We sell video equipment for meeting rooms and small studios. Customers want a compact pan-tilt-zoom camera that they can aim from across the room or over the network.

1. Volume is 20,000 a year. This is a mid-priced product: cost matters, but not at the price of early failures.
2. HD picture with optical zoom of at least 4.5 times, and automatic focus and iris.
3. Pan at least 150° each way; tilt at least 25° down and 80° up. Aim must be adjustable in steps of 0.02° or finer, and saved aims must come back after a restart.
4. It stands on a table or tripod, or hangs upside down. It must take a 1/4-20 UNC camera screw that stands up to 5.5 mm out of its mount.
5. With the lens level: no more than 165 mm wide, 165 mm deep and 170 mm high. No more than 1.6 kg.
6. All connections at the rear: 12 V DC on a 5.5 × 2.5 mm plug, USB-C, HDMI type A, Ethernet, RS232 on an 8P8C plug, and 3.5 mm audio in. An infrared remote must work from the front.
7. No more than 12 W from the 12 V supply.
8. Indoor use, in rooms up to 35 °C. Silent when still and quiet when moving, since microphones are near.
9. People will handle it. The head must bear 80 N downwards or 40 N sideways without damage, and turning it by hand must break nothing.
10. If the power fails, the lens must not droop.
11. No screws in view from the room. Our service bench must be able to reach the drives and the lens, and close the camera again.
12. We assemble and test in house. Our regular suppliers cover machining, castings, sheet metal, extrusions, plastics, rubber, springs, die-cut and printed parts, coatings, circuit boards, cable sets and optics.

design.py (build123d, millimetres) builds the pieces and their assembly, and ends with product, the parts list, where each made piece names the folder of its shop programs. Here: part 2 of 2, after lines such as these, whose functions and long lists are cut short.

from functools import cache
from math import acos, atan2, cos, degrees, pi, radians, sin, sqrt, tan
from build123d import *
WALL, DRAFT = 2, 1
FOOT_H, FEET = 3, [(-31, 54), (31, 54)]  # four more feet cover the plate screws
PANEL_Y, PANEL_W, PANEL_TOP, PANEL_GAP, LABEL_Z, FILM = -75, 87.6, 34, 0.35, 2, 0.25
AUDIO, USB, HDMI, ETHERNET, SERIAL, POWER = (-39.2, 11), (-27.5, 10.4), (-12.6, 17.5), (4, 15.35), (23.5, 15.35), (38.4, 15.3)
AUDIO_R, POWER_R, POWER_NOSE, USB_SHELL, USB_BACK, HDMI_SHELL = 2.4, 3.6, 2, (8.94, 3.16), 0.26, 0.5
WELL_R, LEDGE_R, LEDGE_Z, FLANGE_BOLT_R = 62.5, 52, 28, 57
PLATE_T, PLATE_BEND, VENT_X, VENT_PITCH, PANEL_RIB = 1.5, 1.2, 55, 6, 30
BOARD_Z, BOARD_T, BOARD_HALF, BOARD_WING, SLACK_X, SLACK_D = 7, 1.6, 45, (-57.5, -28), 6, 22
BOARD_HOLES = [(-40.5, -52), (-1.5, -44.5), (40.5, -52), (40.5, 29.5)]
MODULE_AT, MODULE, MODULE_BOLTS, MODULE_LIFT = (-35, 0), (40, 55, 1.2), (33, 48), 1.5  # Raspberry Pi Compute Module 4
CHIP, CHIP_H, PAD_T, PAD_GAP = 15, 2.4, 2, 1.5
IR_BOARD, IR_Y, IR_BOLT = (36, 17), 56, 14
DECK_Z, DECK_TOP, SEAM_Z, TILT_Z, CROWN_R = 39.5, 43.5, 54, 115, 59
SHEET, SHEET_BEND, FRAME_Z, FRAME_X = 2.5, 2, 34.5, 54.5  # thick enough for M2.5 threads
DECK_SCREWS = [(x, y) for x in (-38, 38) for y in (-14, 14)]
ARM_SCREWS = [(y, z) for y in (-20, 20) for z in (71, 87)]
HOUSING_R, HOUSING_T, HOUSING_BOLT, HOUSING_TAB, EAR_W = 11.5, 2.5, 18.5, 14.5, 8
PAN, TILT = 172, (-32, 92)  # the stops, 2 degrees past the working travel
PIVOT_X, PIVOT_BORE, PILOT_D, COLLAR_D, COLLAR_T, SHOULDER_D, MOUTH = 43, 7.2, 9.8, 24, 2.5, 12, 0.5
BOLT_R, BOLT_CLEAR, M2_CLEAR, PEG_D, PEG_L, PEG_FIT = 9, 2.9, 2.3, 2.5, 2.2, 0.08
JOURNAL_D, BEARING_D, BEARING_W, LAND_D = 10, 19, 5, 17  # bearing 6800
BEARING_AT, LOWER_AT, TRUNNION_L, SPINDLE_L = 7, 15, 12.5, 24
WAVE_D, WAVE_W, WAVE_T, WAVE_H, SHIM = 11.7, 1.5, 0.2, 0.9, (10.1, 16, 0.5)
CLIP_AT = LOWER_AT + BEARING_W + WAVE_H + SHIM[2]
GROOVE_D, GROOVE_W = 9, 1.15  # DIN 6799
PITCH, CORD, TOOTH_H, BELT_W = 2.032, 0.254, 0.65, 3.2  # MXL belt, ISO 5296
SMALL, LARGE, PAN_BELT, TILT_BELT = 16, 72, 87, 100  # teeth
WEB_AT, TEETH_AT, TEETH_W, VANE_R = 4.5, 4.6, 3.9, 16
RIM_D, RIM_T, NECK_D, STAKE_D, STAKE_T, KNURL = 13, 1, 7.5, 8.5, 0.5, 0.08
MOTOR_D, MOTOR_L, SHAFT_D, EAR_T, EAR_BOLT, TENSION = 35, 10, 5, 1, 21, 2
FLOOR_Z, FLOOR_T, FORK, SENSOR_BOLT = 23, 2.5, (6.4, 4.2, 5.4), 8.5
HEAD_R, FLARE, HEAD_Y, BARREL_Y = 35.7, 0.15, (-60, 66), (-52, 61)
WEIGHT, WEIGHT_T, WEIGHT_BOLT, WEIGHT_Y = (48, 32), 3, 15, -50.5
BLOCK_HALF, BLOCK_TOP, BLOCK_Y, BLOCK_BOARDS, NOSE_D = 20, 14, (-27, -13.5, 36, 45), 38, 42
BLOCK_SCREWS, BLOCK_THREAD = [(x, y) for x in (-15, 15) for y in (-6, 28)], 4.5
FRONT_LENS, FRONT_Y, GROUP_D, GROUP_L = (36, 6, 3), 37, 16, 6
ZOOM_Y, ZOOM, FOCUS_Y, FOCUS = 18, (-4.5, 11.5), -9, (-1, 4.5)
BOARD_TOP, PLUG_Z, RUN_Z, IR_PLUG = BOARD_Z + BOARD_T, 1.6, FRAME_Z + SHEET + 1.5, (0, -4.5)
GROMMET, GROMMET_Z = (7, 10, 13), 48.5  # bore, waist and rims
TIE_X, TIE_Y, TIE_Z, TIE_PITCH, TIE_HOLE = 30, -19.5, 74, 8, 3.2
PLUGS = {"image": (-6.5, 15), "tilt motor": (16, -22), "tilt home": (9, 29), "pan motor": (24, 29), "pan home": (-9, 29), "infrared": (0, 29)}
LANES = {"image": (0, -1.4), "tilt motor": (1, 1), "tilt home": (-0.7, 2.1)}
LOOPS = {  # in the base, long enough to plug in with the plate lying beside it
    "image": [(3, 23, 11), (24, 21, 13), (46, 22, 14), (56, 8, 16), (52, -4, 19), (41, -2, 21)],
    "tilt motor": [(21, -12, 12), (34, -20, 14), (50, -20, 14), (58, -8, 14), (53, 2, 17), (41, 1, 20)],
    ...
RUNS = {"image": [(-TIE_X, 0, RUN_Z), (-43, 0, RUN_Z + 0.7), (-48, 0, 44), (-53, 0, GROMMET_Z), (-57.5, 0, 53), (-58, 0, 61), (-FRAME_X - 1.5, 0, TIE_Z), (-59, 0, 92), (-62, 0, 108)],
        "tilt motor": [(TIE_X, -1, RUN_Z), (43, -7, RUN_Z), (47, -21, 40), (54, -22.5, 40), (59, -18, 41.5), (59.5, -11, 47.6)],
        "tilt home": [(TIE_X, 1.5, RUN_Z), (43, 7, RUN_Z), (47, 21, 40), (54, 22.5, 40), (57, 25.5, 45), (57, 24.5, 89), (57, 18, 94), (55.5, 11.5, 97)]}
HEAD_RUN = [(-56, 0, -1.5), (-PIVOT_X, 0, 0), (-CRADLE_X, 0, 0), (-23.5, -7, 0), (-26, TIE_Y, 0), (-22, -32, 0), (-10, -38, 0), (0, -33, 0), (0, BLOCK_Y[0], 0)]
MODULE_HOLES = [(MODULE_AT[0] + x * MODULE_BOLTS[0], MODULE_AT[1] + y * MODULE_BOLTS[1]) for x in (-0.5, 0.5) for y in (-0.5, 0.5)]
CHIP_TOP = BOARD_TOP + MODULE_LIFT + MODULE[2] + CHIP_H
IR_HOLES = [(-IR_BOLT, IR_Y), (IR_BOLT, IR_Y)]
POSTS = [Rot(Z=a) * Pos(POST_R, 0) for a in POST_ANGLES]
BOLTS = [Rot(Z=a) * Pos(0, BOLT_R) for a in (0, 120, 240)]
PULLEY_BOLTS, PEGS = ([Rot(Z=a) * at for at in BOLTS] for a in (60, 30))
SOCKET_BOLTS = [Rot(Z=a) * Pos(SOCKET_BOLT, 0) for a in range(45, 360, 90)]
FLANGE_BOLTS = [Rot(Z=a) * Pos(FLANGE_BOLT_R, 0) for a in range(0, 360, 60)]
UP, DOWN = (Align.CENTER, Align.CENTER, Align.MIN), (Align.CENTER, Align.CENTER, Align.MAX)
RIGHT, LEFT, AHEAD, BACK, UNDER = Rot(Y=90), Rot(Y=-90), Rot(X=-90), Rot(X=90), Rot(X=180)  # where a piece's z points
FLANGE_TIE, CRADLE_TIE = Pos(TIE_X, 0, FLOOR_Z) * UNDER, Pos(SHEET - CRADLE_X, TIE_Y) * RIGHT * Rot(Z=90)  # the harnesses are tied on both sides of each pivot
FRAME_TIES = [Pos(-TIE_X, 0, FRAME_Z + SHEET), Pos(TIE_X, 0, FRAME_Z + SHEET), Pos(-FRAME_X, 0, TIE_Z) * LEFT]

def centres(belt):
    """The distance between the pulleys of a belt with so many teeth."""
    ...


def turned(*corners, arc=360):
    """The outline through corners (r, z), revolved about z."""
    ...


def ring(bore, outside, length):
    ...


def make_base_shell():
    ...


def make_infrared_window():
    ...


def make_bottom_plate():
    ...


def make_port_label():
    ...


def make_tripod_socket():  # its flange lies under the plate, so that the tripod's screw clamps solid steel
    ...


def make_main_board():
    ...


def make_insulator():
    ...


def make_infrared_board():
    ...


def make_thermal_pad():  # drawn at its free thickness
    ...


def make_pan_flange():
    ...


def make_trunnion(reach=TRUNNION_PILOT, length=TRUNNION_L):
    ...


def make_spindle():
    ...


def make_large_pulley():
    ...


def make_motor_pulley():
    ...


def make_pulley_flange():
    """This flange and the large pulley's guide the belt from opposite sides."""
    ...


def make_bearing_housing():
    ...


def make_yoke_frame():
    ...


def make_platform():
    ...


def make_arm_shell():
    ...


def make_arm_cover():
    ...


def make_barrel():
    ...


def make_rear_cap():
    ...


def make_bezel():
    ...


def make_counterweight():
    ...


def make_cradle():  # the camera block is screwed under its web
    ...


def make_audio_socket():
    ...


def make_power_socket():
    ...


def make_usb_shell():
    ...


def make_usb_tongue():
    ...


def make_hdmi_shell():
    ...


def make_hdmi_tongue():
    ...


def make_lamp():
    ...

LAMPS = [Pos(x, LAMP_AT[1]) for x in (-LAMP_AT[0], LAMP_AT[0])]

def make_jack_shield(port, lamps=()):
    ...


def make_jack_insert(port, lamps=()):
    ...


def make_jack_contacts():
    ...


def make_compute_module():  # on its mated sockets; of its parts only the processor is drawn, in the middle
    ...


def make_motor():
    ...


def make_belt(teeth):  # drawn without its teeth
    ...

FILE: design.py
def make_home_sensor():
    with BuildPart() as p:
        Box(*FORK, align=DOWN)
        with Locations((0, 0, -1)):
            Box(3, FORK[1], FORK[2], align=DOWN, mode=Mode.SUBTRACT)
        with Locations((0, SENSOR_BOLT / 2 - 1)):
            Box(FORK[0] + 1, SENSOR_BOLT + 8, BOARD_T, align=UP)
        with Locations((0, SENSOR_BOLT)):
            Hole(M2_CLEAR / 2)
    return p.part


def make_camera_block():  # its inside is left out but for the glasses that move
    rear, waist, neck, front = BLOCK_Y
    with BuildPart() as p:
        for size, start, end in (((BLOCK_BOARDS, BLOCK_BOARDS), rear, waist), ((2 * BLOCK_HALF, 2 * BLOCK_TOP), waist, neck)):
            with BuildSketch(Pos(Y=end) * BACK):
                RectangleRounded(*size, 2)
            extrude(amount=end - start)
        with Locations(Pos(Y=front) * AHEAD):
            Cylinder(NOSE_D / 2, front - neck, align=DOWN)
            Hole(FRONT_LENS[0] / 2 - 1, front - FRONT_Y)
            Hole(GROUP_D / 2 + 0.03, front - FOCUS_Y - FOCUS[0])
        add(Pos(Y=FRONT_Y) * AHEAD * make_lens(*FRONT_LENS), mode=Mode.SUBTRACT)  # held by the nose's rim
        with Locations(*[(x, y, BLOCK_TOP) for x, y in BLOCK_SCREWS]):
            Hole(1, BLOCK_THREAD)
    return p.part


def make_lens(d, edge, crown):  # a group of several elements, drawn as one glass
    with BuildPart() as p:
        with BuildSketch(Plane.XZ):
            with BuildLine():
                Polyline((0, edge + crown), (0, 0), (d / 2, 0), (d / 2, edge))
                TangentArc((0, edge + crown), (d / 2, edge), tangent=(1, 0))
            make_face()
        revolve(axis=Axis.Z)
    return p.part


def make_grommet():
    bore, waist, rim = GROMMET
    with BuildPart() as p:
        Cylinder(waist / 2, SHEET, align=UP)
        with Locations((0, 0, -1.5), (0, 0, SHEET)):
            Cylinder(rim / 2, 1.5, align=UP)
        Hole(bore / 2)
    return p.part


def make_motor_shaft():
    r, knurl, end = SHAFT_D / 2, (SHAFT_D + KNURL) / 2, PIVOT_X + TEETH_AT - FRAME_X  # the knurl is drawn plain
    return turned((0, end), (knurl, end), (knurl, end + TEETH_W), (r, end + TEETH_W), (r, MOTOR_L - 1), (0, MOTOR_L - 1))


def make_cable_tie():
    inside = (TIE_PITCH - 1.9, SHEET + 3)
    with BuildPart() as p:
        with BuildSketch(Plane.YZ), Locations((0, inside[1] / 2 - SHEET)):
            RectangleRounded(inside[0] + 2, inside[1] + 2, 1.5)
            Rectangle(*inside, mode=Mode.SUBTRACT)
        extrude(amount=1.25, both=True)
        with Locations((0, TIE_PITCH / 2 + 1.5, 0.3)):
            Box(4.5, 4, 3.7, align=UP)
    return p.part


def make_wave_washer():
    """Three waves, drawn their own thickness into the shim; they push the lower inner ring toward the upper one."""
    with BuildPart() as p:
        for start in range(0, 360, 120):
            with BuildSketch(*[Rot(Z=start + a) * Pos(WAVE_D / 2, 0, WAVE_H * cos(radians(1.5 * a)) ** 2) * BACK for a in range(0, 121, 15)]):
                Rectangle(WAVE_W, WAVE_T, align=(Align.CENTER, Align.MIN))
            loft()
    return p.part


def make_clip():
    with BuildPart() as p:
        add(ring(GROOVE_D, 18.5, GROOVE_W - 0.05))
        Box(10, 7.6, 3, align=(Align.MIN, Align.CENTER, Align.CENTER), mode=Mode.SUBTRACT)
    return p.part


@cache
def make_screw(d, length):
    return turned((0, -length), (d / 2, -length), (d / 2, 0), (0.95 * d, 0), (0.95 * d, 0.4 * d), (0.6 * d, 0.8 * d), (0, 0.8 * d))


if __name__ == "__main__":
    sides = [Rot(), Rot(Z=180)]
    base = Pos(Z=FOOT_H)
    port = lambda at, back=0: base * Pos(at[0], PANEL_Y + back, at[1]) * BACK
    head = base * Pos(Z=TILT_Z)
    pan = base * Pos(Z=FRAME_Z) * Rot(Z=90) * UNDER  # a drive's x points to its motor
    tilt, idle = head * Pos(PIVOT_X, 0) * RIGHT, head * Pos(-PIVOT_X, 0) * LEFT
    housings = [side * tilt for side in sides]
    bearings = [pan * Pos(Z=BEARING_AT), pan * Pos(Z=LOWER_AT), tilt * Pos(Z=BEARING_AT), idle * Pos(Z=BEARING_AT)]
    mounts = [pan * Pos(Z=FRAME_Z - FLOOR_Z), tilt * Pos(Z=FRAME_X - PIVOT_X)]
    spans = [Pos(centres(PAN_BELT), 0), Pos(centres(TILT_BELT), 0)]
    pinions = [at * span * Pos(Z=TEETH_AT) for at, span in zip((pan, tilt), spans)]
    motors = [mount * span * Rot(Z=90) for mount, span in zip(mounts, spans)]
    flange_seats = [base * at * Pos(Z=LEDGE_Z - WALL) * UNDER for at in FLANGE_BOLTS]
    ears = [[at * Pos(x, 0, EAR_T) for x in (-EAR_BOLT, EAR_BOLT)] for at in motors]
    sensors = [mount * Pos(VANE_R, 0) for mount in mounts]
    axis = lambda y, x=0: head * Pos(x, y)
    housing_ears = [at * Pos(0, y, FRAME_X - PIVOT_X + HOUSING_T) for at in housings for y in (-HOUSING_BOLT, HOUSING_BOLT)]
    arm_shell, arm_cover, housing, trunnion = make_arm_shell(), make_arm_cover(), make_bearing_housing(), make_trunnion()
    large_pulley, motor_pulley = make_large_pulley(), make_motor_pulley()

    assembly = Compound(children=[
        base * make_base_shell(),  # Base shell-1
        base * make_infrared_window(),  # Infrared window-1
        base * make_bottom_plate(),  # Bottom plate-1
        base * Pos(Y=PANEL_Y + FILM) * BACK * make_port_label(),  # Port label-1
        base * make_tripod_socket(),  # Tripod socket-1
        *[base * at * Pos(Z=PLATE_T) * make_screw(2.5, 4) for at in SOCKET_BOLTS],  # Socket screw
        *[base * Pos(x, y) * ring(2.5, 4.2, BOARD_Z) for x, y in BOARD_HOLES + MODULE_HOLES + IR_HOLES],  # Standoff
        *[base * at * turned((0, -FOOT_H), (5.2, -FOOT_H), (6, 0), (3.2, 0), (3.2, 0.5 - FOOT_H), (0, 0.5 - FOOT_H)) for at in (*POSTS, *[Pos(x, y) for x, y in FEET])],  # Foot

        *[base * at * UNDER * make_screw(2.9, 9.5) for at in POSTS],  # Plate screw
        base * Pos(Z=PLATE_T) * make_insulator(),  # Insulator-1
        base * Pos(Z=BOARD_Z) * make_main_board(),  # Main board-1
        base * Pos(0, IR_Y, BOARD_Z) * make_infrared_board(),  # Infrared board-1
        *[base * Pos(x, y, BOARD_TOP) * make_screw(2.5, 5) for x, y in BOARD_HOLES + IR_HOLES],  # Board screw
        base * Pos(*MODULE_AT, BOARD_TOP) * make_compute_module(),  # Compute module-1
        *[base * Pos(x, y, BOARD_TOP) * ring(2.7, 5, MODULE_LIFT) for x, y in MODULE_HOLES],  # Module spacer
        *[base * Pos(x, y, CHIP_TOP - CHIP_H) * make_screw(2.5, 8) for x, y in MODULE_HOLES],  # Module screw
        base * Pos(*MODULE_AT, CHIP_TOP + PAD_GAP - PAD_T) * make_thermal_pad(),  # Thermal pad-1
        port(AUDIO) * make_audio_socket(),  # Audio socket-1
        port(USB, USB_BACK) * make_usb_shell(),  # USB socket-1
        port(USB, USB_BACK) * make_usb_tongue(),  # USB tongue-1
        port(HDMI) * make_hdmi_shell(),  # HDMI socket-1
        port(HDMI) * make_hdmi_tongue(),  # HDMI tongue-1
        port(ETHERNET) * make_jack_shield(ETHERNET, LAMPS),  # Ethernet socket-1
        port(ETHERNET) * make_jack_insert(ETHERNET, LAMPS),  # Ethernet insert-1
        port(ETHERNET) * make_jack_contacts(),  # Ethernet contacts-1
        port(ETHERNET) * LAMPS[0] * make_lamp(),  # Activity lamp-1
        port(ETHERNET) * LAMPS[1] * make_lamp(),  # Link lamp-1
        port(SERIAL) * make_jack_shield(SERIAL),  # Serial socket-1
        port(SERIAL) * make_jack_insert(SERIAL),  # Serial insert-1
        port(SERIAL) * make_jack_contacts(),  # Serial contacts-1
        port(POWER) * make_power_socket(),  # Power socket-1

        port(POWER, 10) * ring(1.2, 2.5, 9),  # Power pin-1
        base * make_pan_flange(),  # Pan flange-1
        *[at * ring(3.2, 7, 0.5) for at in flange_seats],  # Flange washer
        *[at * Pos(Z=0.5) * make_screw(3, 8) for at in flange_seats],  # Flange screw
        *[at * ring(13.3, BEARING_D, BEARING_W) for at in bearings],  # Bearing outer ring
        *[at * ring(JOURNAL_D, 12.9, BEARING_W) for at in bearings],  # Bearing inner ring
        pan * make_spindle(),  # Spindle-1
        pan * Pos(Z=LOWER_AT + BEARING_W) * make_wave_washer(),  # Wave washer-1
        pan * Pos(Z=CLIP_AT - SHIM[2]) * ring(*SHIM),  # Shim-1
        pan * Pos(Z=CLIP_AT) * make_clip(),  # Clip-1
        *[pan * at * Pos(Z=COLLAR_T) * make_screw(2.5, 5) for at in BOLTS],  # Spindle screw
        *[at * large_pulley for at in (pan, tilt)],  # Large pulley
        *[drive * at * Pos(Z=WEB_AT) * make_screw(2, 4) for drive in (pan, tilt) for at in PULLEY_BOLTS],  # Pulley screw
        *[at * motor_pulley for at in pinions],  # Motor pulley
        *[at * Pos(Z=TEETH_W) * make_pulley_flange() for at in pinions],  # Pulley flange
        pan * Pos(Z=TEETH_AT + TEETH_W / 2) * make_belt(PAN_BELT),  # Pan belt-1
        tilt * Pos(Z=TEETH_AT + TEETH_W / 2) * make_belt(TILT_BELT),  # Tilt belt-1
        *[at * make_motor() for at in motors],  # Motor
        *[at * make_motor_shaft() for at in motors],  # Motor shaft
        *[at * make_screw(3, 6) for at in ears[0]],  # Pan motor screw
        *[at * ring(2.7, 6, 0.5) for at in ears[1]],  # Tilt motor washer
        *[at * Pos(Z=0.5) * make_screw(2.5, 4) for at in ears[1]],  # Tilt motor screw
        *[at * make_home_sensor() for at in sensors],  # Home sensor
        *[at * Pos(0, SENSOR_BOLT, BOARD_T) * make_screw(2, 4) for at in sensors],  # Sensor screw
        base * make_yoke_frame(),  # Yoke frame-1
        base * make_platform(),  # Platform-1
        *[base * Pos(x, y, FRAME_Z) * UNDER * make_screw(2.2, 7) for x, y in DECK_SCREWS],  # Platform screw
        *[base * side * arm_shell for side in sides],  # Arm shell
        *[base * side * Pos(FRAME_X, y, z) * RIGHT * make_screw(2.2, 7) for side in sides for y, z in ARM_SCREWS],  # Arm screw
        *[base * side * arm_cover for side in sides],  # Arm cover
        *[at * housing for at in housings],  # Bearing housing
        *[at * ring(2.7, 6, 0.5) for at in housing_ears],  # Housing washer
        *[at * Pos(Z=0.5) * make_screw(2.5, 6) for at in housing_ears],  # Housing screw
        *[at * trunnion for at in (tilt, idle)],  # Trunnion
        *[end * at * Pos(Z=COLLAR_T) * make_screw(2.5, 18) for end in (tilt, idle) for at in BOLTS],  # Trunnion screw
        base * Pos(-FRAME_X, 0, GROMMET_Z) * RIGHT * make_grommet(),  # Grommet-1
        *[at * make_cable_tie() for at in (base * FLANGE_TIE, *base * FRAME_TIES, head * CRADLE_TIE)],  # Cable tie
        head * make_barrel(),  # Barrel-1
        axis(BARREL_Y[0]) * BACK * make_rear_cap(),  # Rear cap-1
        axis(BARREL_Y[1]) * AHEAD * make_bezel(),  # Bezel-1
        axis(WEIGHT_Y) * AHEAD * make_counterweight(),  # Counterweight-1
        *[axis(WEIGHT_Y + WEIGHT_T, x) * AHEAD * make_screw(2.9, 9.5) for x in (-WEIGHT_BOLT, WEIGHT_BOLT)],  # Weight screw
        head * make_cradle(),  # Cradle-1
        *[head * Pos(x, y, BLOCK_TOP + SHEET) * make_screw(2, 6) for x, y in BLOCK_SCREWS],  # Cradle screw
        head * make_camera_block(),  # Camera block-1
        axis(FRONT_Y) * AHEAD * make_lens(*FRONT_LENS),  # Front lens-1
        axis(ZOOM_Y) * AHEAD * make_lens(GROUP_D, GROUP_L, -2),  # Zoom lens-1
        axis(FOCUS_Y) * AHEAD * make_lens(GROUP_D, GROUP_L - 2, 2),  # Focus lens-1
    ])

    def made(name, material, finish):
        return {name: {"folder": name.lower().replace(" ", "_"), "material": material, "finish": finish}}

    def unit(what, **parts):
        return {name.replace("_", " "): {"bought": what, "material": material, "finish": finish} for name, (material, finish) in parts.items()}

    def copies(name, last, first=1):
        return [f"{name}-{n}" for n in range(first, last + 1)]

    def put(what, way=None, travel=30):
        return {"put": [what] if isinstance(what, str) else what, **({"from": way, "travel": travel} if way else {})}

    def harness(cores, d, **runs):
        """Wires laid side by side through the places listed for each body."""
        stops = [(body, (head if body == "head" else base).position + at) for body, run in runs.items() for at in run]
        places = [at for _, at in (stops[0], *stops, stops[-1])]
        sections = [(body, Plane(at, x_dir=(b - a).cross(X + Y + Z), z_dir=b - a)) for (body, at), a, b in zip(stops, places, places[2:])]
        return [{"d": d, "finish": "black rubber", "through": [[body, (section.location * core).position, section.z_dir] for body, section in sections]}
                for core in PolarLocations(0.7 * d if cores > 1 else 0, cores)]

    def loop(name):
        at = Vector(*PLUGS[name], BOARD_TOP + PLUG_Z)
        return [at + Y, at + 4 * Y, *LOOPS[name]]

    def riser(name, cores, d, **beyond):
        """A harness from the main board through the flange's tie and up the spindle."""
        x, y = LANES[name]
        mouth = FRAME_Z - SPINDLE_L
        return harness(cores, d, base=[*loop(name), (TIE_X, y, FLOOR_Z - 1.5), (17, y, mouth + 2), (7, y, mouth - 2.5), (x, y, mouth + 3)],
                       yoke=[(x, y, FRAME_Z - 2), (8 if RUNS[name][0][0] > 0 else -8, y, RUN_Z + 1.5), *RUNS[name]], **beyond)

    X, Y, Z = Vector(1, 0, 0), Vector(0, 1, 0), Vector(0, 0, 1)
    BLACK, METAL, GOLD, GLASS = ("PBT-GF30", "#101012 plastic"), ("brass C260", "nickel"), ("phosphor bronze", "gold"), ("glass", "clear")
    STEEL, RUBBER = ("steel", "zinc steel"), ("rubber CR", "black rubber")
    ratio = LARGE / SMALL
    product = {
        "name": "Pan-tilt-zoom camera",
        "yearly": 20000,
        "pieces": {
            **{name: piece for shell in ("Base shell", "Platform", "Arm shell", "Arm cover", "Barrel", "Rear cap", "Bezel")
               for name, piece in made(shell, "PC-ABS", "black plastic").items()},
            **made("Infrared window", "PC", "#2a1016 plastic"),
            **made("Bottom plate", "steel DC01", "black paint"),
            **made("Port label", "PC", "black plastic"),
            **made("Tripod socket", "free-cutting steel 11SMnPb30", "zinc steel"),
            **made("Insulator", "PET", "black plastic"),
            **made("Main board", "FR4", "green plastic"),
            **made("Infrared board", "FR4", "green plastic"),
            **made("Thermal pad", "silicone", "#d99aa0 plastic"),  # a filled grade of 3 W/m K
            **made("Pan flange", "aluminium A380", "black paint"),
            **made("Spindle", "free-cutting steel 11SMnPb30", "blackened steel"),
            **made("Trunnion", "free-cutting steel 11SMnPb30", "blackened steel"),
            **made("Large pulley", "acetal (POM)", "black plastic"),
            **made("Motor pulley", "aluminium 6063-T6", "aluminium"),
            **made("Pulley flange", "aluminium 5052-H32", "aluminium"),
            **made("Yoke frame", "galvanised steel DX51D", "zinc steel"),
            **made("Bearing housing", "acetal (POM)", "black plastic"),
            **made("Cradle", "steel DC01", "blackened steel"),
            **made("Counterweight", "mild steel S235", "zinc steel"),
            **unit("audio socket 3.5 mm", Audio_socket=BLACK),
            **unit("USB-C socket", USB_socket=METAL, USB_tongue=BLACK),
            **unit("HDMI type A socket, upright", HDMI_socket=METAL, HDMI_tongue=BLACK),
            **unit("8P8C socket with magnetics and two LEDs, Wuerth 7499010121A", Ethernet_socket=METAL, Ethernet_insert=BLACK, Ethernet_contacts=GOLD,
                   Activity_lamp=("PC", "#d8c020 plastic"), Link_lamp=("PC", "#70b030 plastic")),
            **unit("8P8C socket, shielded, Amphenol RJHSE-5380", Serial_socket=METAL, Serial_insert=BLACK, Serial_contacts=GOLD),
            **unit("DC socket 5.5 x 2.5 with a round nose, for circuit boards", Power_socket=BLACK, Power_pin=METAL),
            **unit("flat stepper motor 35 x 10 with socket and knurled shaft, 1.8 deg, 0.2 A and 15 ohm a phase, 1.2 W, holding 35 N mm, detent 2 N mm", Motor=STEEL, Motor_shaft=STEEL),
            **unit("Raspberry Pi Compute Module 4, CM4002008, 5 V 3 W", Compute_module=("FR4", "green plastic")),
            **unit("zoom camera block 5x, 1/2.8 inch, 4.5 to 23 mm, auto iris and focus, MIPI CSI-2 with 2 lanes, VISCA control, 12 V 2.5 W",
                   Camera_block=BLACK, Front_lens=GLASS, Zoom_lens=GLASS, Focus_lens=GLASS),
            **unit(f"toothed belt MXL, {PAN_BELT} teeth, {BELT_W} wide", Pan_belt=RUBBER),
            **unit(f"toothed belt MXL, {TILT_BELT} teeth, {BELT_W} wide", Tilt_belt=RUBBER),
            **unit("slotted optical sensor module with socket, 3.3 V", Home_sensor=BLACK),
            **unit("wave washer 10.2 x 13.2 x 0.2, 1.4 high when free, 20 N at 0.9", Wave_washer=("spring steel", "blackened steel")),
            **unit("shim washer DIN 988 10 x 16 x 0.5", Shim=("steel", "steel")),
            **unit("spacer 2.7 x 5 x 1.5", Module_spacer=METAL),
            **unit("rubber grommet 7 x 10 x 13 for 2.5 sheet", Grommet=RUBBER),
            **unit("self-adhesive rubber foot 12 x 3 with a hollow of 6.4 x 2.5", Foot=RUBBER),
            **unit("cable tie 2.5 wide", Cable_tie=("PA6", "white plastic")),
            **{name: {"bought": size} for size, names in {  # every machine screw has a locking patch, which these names can't say
                "BEARING 6800": ("Bearing inner ring", "Bearing outer ring"), "DIN6799 9": ("Clip",), "STANDOFF M2.5x7": ("Standoff",),
                "ISO7089 M3": ("Flange washer",), "ISO7089 M2.5": ("Tilt motor washer", "Housing washer"), "ISO7045 M3x6": ("Pan motor screw",), "ISO7045 M3x8": ("Flange screw",),
                "ISO7045 M2.5x4": ("Tilt motor screw", "Socket screw"), "ISO7045 M2.5x5": ("Spindle screw", "Board screw"), "ISO7045 M2.5x6": ("Housing screw",),
                "ISO7045 M2.5x8": ("Module screw",), "ISO7045 M2.5x18": ("Trunnion screw",), "ISO7045 M2x4": ("Sensor screw", "Pulley screw"), "ISO7045 M2x6": ("Cradle screw",),
                "TAPPING 2.9x9.5": ("Plate screw", "Weight screw"), "TAPPING 2.2x7": ("Platform screw", "Arm screw")}.items() for name in names},
        },
        "bodies": {
            "base": ["Base shell-1"],
            "pan rotor": ["Motor shaft-1", "Motor pulley-1", "Pulley flange-1"],
            "yoke": ["Yoke frame-1", "Platform-1", "Spindle-1", "Shim-1", "Clip-1", "Large pulley-1", "Motor-2", "Tilt belt-1", "Home sensor-2", "Sensor screw-2",
                     "Wave washer-1", "Grommet-1", *copies("Cable tie", 4, 2), *copies("Pulley screw", 3), *copies("Tilt motor washer", 2), *copies("Housing washer", 4),
                     *copies("Bearing inner ring", 2), *copies("Bearing outer ring", 4, 3), *copies("Spindle screw", 3), *copies("Platform screw", 4), *copies("Arm shell", 2),
                     *copies("Arm screw", 8), *copies("Arm cover", 2), *copies("Bearing housing", 2), *copies("Housing screw", 4), *copies("Tilt motor screw", 2)],
            "tilt rotor": ["Motor shaft-2", "Motor pulley-2", "Pulley flange-2"],
            "head": ["Barrel-1", "Rear cap-1", "Bezel-1", "Counterweight-1", "Cradle-1", "Large pulley-2", "Camera block-1", "Front lens-1", "Cable tie-5", *copies("Trunnion", 2),
                     *copies("Trunnion screw", 6), *copies("Bearing inner ring", 4, 3), *copies("Weight screw", 2), *copies("Cradle screw", 4), *copies("Pulley screw", 6, 4)],
            "zoom carrier": ["Zoom lens-1"],
            "focus carrier": ["Focus lens-1"],
        },
        "joins": [
            ["Infrared window-1", "Base shell-1", "glue"],
            ["Thermal pad-1", "Pan flange-1", "glue"],  # adhesive on one side; the processor squeezes it by a quarter
            *[[name, "Bottom plate-1", "glue"] for name in ("Port label-1", "Insulator-1", *copies("Foot", 6))],  # self-adhesive
            *[[name, "Bottom plate-1", "press"] for name in copies("Standoff", 10)],  # self-clinching, by heads that are not drawn
            *[[f"{name} socket-1", "Main board-1", "solder"] for name in ("Audio", "USB", "HDMI", "Ethernet", "Serial", "Power")],
            *[[f"Motor pulley-{n}", f"{other}-{n}", how] for n in (1, 2) for other, how in (("Motor shaft", "press"), ("Pulley flange", "stake"))],
            *[[a, b, "press"] for a, b in zip(copies("Bearing outer ring", 4), ("Pan flange-1", "Pan flange-1", *copies("Bearing housing", 2)))],
            ["Large pulley-1", "Spindle-1", "press"], ["Large pulley-2", "Trunnion-1", "press"],
            *[[a, b, "tie"] for a, b in zip(copies("Cable tie", 5), ("Pan flange-1", *3 * ["Yoke frame-1"], "Cradle-1"))],
            *[[f"Arm cover-{n}", other, "snap"] for n in (1, 2) for other in ("Yoke frame-1", f"Bearing housing-{n}")],
            ["Rear cap-1", "Barrel-1", "snap"], ["Bezel-1", "Barrel-1", "snap"], ["Clip-1", "Spindle-1", "snap"], ["Grommet-1", "Yoke frame-1", "snap"],
        ],
        "joints": [
            {"name": "pan motor", "type": "hinge", "on": "base", "moves": "pan rotor", "at": motors[0].position, "axis": Z, "range": [-PAN * ratio, PAN * ratio],
             "holds_by": ["Motor shaft-1", "Motor-1"]},  # both motors hold by a standing current, and by their detent torque when it is off
            {"name": "pan", "type": "hinge", "on": "base", "moves": "yoke", "at": pan.position, "axis": Z, "range": [-PAN, PAN]},
            {"name": "tilt motor", "type": "hinge", "on": "yoke", "moves": "tilt rotor", "at": motors[1].position, "axis": X, "range": [a * ratio for a in TILT],
             "holds_by": ["Motor shaft-2", "Motor-2"]},
            {"name": "tilt", "type": "hinge", "on": "yoke", "moves": "head", "at": head.position, "axis": X, "range": TILT},
            {"name": "zoom", "type": "slide", "on": "head", "moves": "zoom carrier", "at": axis(ZOOM_Y).position, "axis": Y, "range": ZOOM, "holds_by": ["Zoom lens-1", "Camera block-1"]},
            {"name": "focus", "type": "slide", "on": "head", "moves": "focus carrier", "at": axis(FOCUS_Y).position, "axis": Y, "range": FOCUS, "holds_by": ["Focus lens-1", "Camera block-1"]},
        ],
        "stops": [{"joint": joint, "at": end, "between": pair} for joint, ends, pair in (
            ("pan", (-PAN, PAN), ["Platform-1", "Base shell-1"]), ("tilt", TILT, ["Barrel-1", "Arm shell-1"])) for end in ends],
        "couples": [
            {"follows": "pan", "drive": "pan motor", "ratio": 1 / ratio, "between": ["Large pulley-1", "Motor pulley-1"], "belt": "Pan belt-1"},
            {"follows": "tilt", "drive": "tilt motor", "ratio": 1 / ratio, "between": ["Large pulley-2", "Motor pulley-2"], "belt": "Tilt belt-1"},
        ],
        "cables": [  # all come with their plugs on, which pass the pivots and the grommet sideways
            *riser("image", 1, 1.8, head=HEAD_RUN),  # 14 micro-coaxial wires in PTFE tape, with flat plugs of 5 x 1.5 in section, drawn as one
            *riser("tilt motor", 4, 0.8), *riser("tilt home", 3, 0.6),
            *[wire for name, cores, d in (("pan motor", 4, 0.8), ("pan home", 3, 0.6), ("infrared", 4, 0.6)) for wire in harness(cores, d, base=loop(name))],
        ],
        "order": [
            {"group": "lens", "steps": [
                put(["Camera block-1", "Front lens-1", "Zoom lens-1", "Focus lens-1"]), put("Cradle-1", Z), put(copies("Cradle screw", 4), Z),
                {"put": ["Cable tie-5"], "in_place": "threaded"}]},  # it is drawn tight through the open rear, once the harness is in
            {"group": "cap", "steps": [put("Rear cap-1"), put("Counterweight-1", Y), put(copies("Weight screw", 2), Y)]},
            {"group": "head", "steps": [
                put("Barrel-1"), put("@lens", -Y, 110), put("Trunnion-2", -X), put(copies("Trunnion screw", 6, 4), -X),
                put("Trunnion-1", X), put(copies("Trunnion screw", 3), X), put("Bezel-1", Y, 50), put("Arm shell-2", -X), put("Arm shell-1", X),
                put("Large pulley-2", X), put(copies("Pulley screw", 6, 4), X), put("Tilt belt-1", X)]},
            *[{"group": f"bearing {n}", "steps": [put(f"Bearing housing-{n}"), put([f"Bearing outer ring-{n + 2}", f"Bearing inner ring-{n + 2}"], way)]} for n, way in ((1, -X), (2, X))],
            *[{"group": f"{name} drive", "steps": [put(f"Motor pulley-{n}"), put(f"Pulley flange-{n}", way), put([f"Motor-{n}", f"Motor shaft-{n}"], way)]}
              for n, name, way in ((1, "pan", -Z), (2, "tilt", X))],
            {"group": "flange", "steps": [
                put("Pan flange-1"), put(["Bearing outer ring-1", "Bearing inner ring-1"], Z), put(["Bearing outer ring-2", "Bearing inner ring-2"], -Z),
                put("Home sensor-1", -Z), put("Sensor screw-1", -Z)]},
            {"group": "yoke", "steps": [
                put("Yoke frame-1"), put("Spindle-1", -Z), put(copies("Spindle screw", 3), -Z), put("Large pulley-1", -Z), put(copies("Pulley screw", 3), -Z),
                put("Pan belt-1", -Z), put("@flange", -Z), put("Wave washer-1", -Z), put("Shim-1", -Z), put("Clip-1", -Y),
                put("@pan drive", -Z), put(copies("Pan motor screw", 2), -Z), put("Grommet-1", -X),
                {"put": copies("Cable tie", 4), "in_place": "tied"},  # the three harnesses are laid while all is open; their upper ends wait beside the uprights
                put("Platform-1", Z, 100), put(copies("Platform screw", 4), -Z), put("@head", Z, 80), put(copies("Arm screw", 4), X), put(copies("Arm screw", 8, 5), -X),
                put("@bearing 1", X), put(copies("Housing washer", 2), X), put(copies("Housing screw", 2), X),
                put("@bearing 2", -X), put(copies("Housing washer", 4, 3), -X), put(copies("Housing screw", 4, 3), -X),
                {"put": ["@tilt drive"], "path": [2 * X, 8 * Z, 30 * X]}, put(copies("Tilt motor washer", 2), X), put(copies("Tilt motor screw", 2), X),
                put("Home sensor-2", X), put("Sensor screw-2", X)]},

            {"group": "board", "steps": [
                put("Main board-1"), put("Audio socket-1", Z), put(["USB socket-1", "USB tongue-1"], Z), put(["HDMI socket-1", "HDMI tongue-1"], Z),
                put(["Ethernet socket-1", "Ethernet insert-1", "Ethernet contacts-1", "Activity lamp-1", "Link lamp-1"], Z),
                put(["Serial socket-1", "Serial insert-1", "Serial contacts-1"], Z), put(["Power socket-1", "Power pin-1"], Z)]},
            {"group": "plate", "steps": [
                put("Bottom plate-1"), put(copies("Standoff", 10), -Z), put("Tripod socket-1", -Z), put(copies("Socket screw", 4), Z), put("Port label-1", -Y), put("Insulator-1", Z, 40),
                {"put": ["@board"], "path": [3 * Y, 40 * Z]}, put("Infrared board-1", Z), put(copies("Board screw", 6), Z),
                put(copies("Module spacer", 4), Z), put("Compute module-1", Z), put(copies("Module screw", 4), Z)]},
            put("Base shell-1"), {"put": ["Infrared window-1"], "path": [-6 * Y, -30 * Z]}, put("@yoke", Z), put(copies("Flange washer", 6), -Z, 40), put(copies("Flange screw", 6), -Z, 40),
            put("Thermal pad-1", -Z), put("@plate", -Z, 40), put(copies("Plate screw", 4), -Z), put(copies("Foot", 6), -Z), put("Arm cover-1", X), put("Arm cover-2", -X), put("@cap", -Y, 40),
        ],
        "show": [
            {"light": True, "seconds": 0.5}, {"move": {"pan motor": 170 * ratio, "tilt motor": -30 * ratio}, "seconds": 2},
            {"move": {"tilt motor": 0, "zoom": 11, "focus": 0.6}, "seconds": 1},
            {"move": {"pan motor": 60 * ratio, "tilt motor": 90 * ratio}, "seconds": 1.5}, {"move": {"pan motor": -40 * ratio, "tilt motor": 0}, "seconds": 1.5},
        ],
        "spec": {
            "size": [143, 156, 154], "grams": 1420, "mates": [["Tripod socket-1", "1/4-20"]], "volts": 12, "watts": 9.5,
            "loads": [{"on": "Barrel-1", "newtons": newtons, "way": way} for newtons, way in ((100, -Z), (50, X), (50, Y))],  # a hand on the head
            "work": [{"drive": f"{out} motor", "by": "motor", "out": out, "travel": travel, "newtons": 30, "rated": 25} for out, travel in (("pan", 340), ("tilt", 120))],  # running torques
        },
    }
    for name in ("Wave washer", "Cable tie"):
        product["pieces"][name]["flexible"] = True
    product["pieces"]["Motor pulley"]["set"] = True
    product["pieces"]["Compute module"]["grams"] = 12
    product["pieces"]["Camera block"] |= {"grams": 95, "threads": [
        {"male": False, "d": 2, "pitch": 0.4, "from": [x, y, BLOCK_TOP], "to": [x, y, BLOCK_TOP - BLOCK_THREAD]} for x, y in BLOCK_SCREWS]}
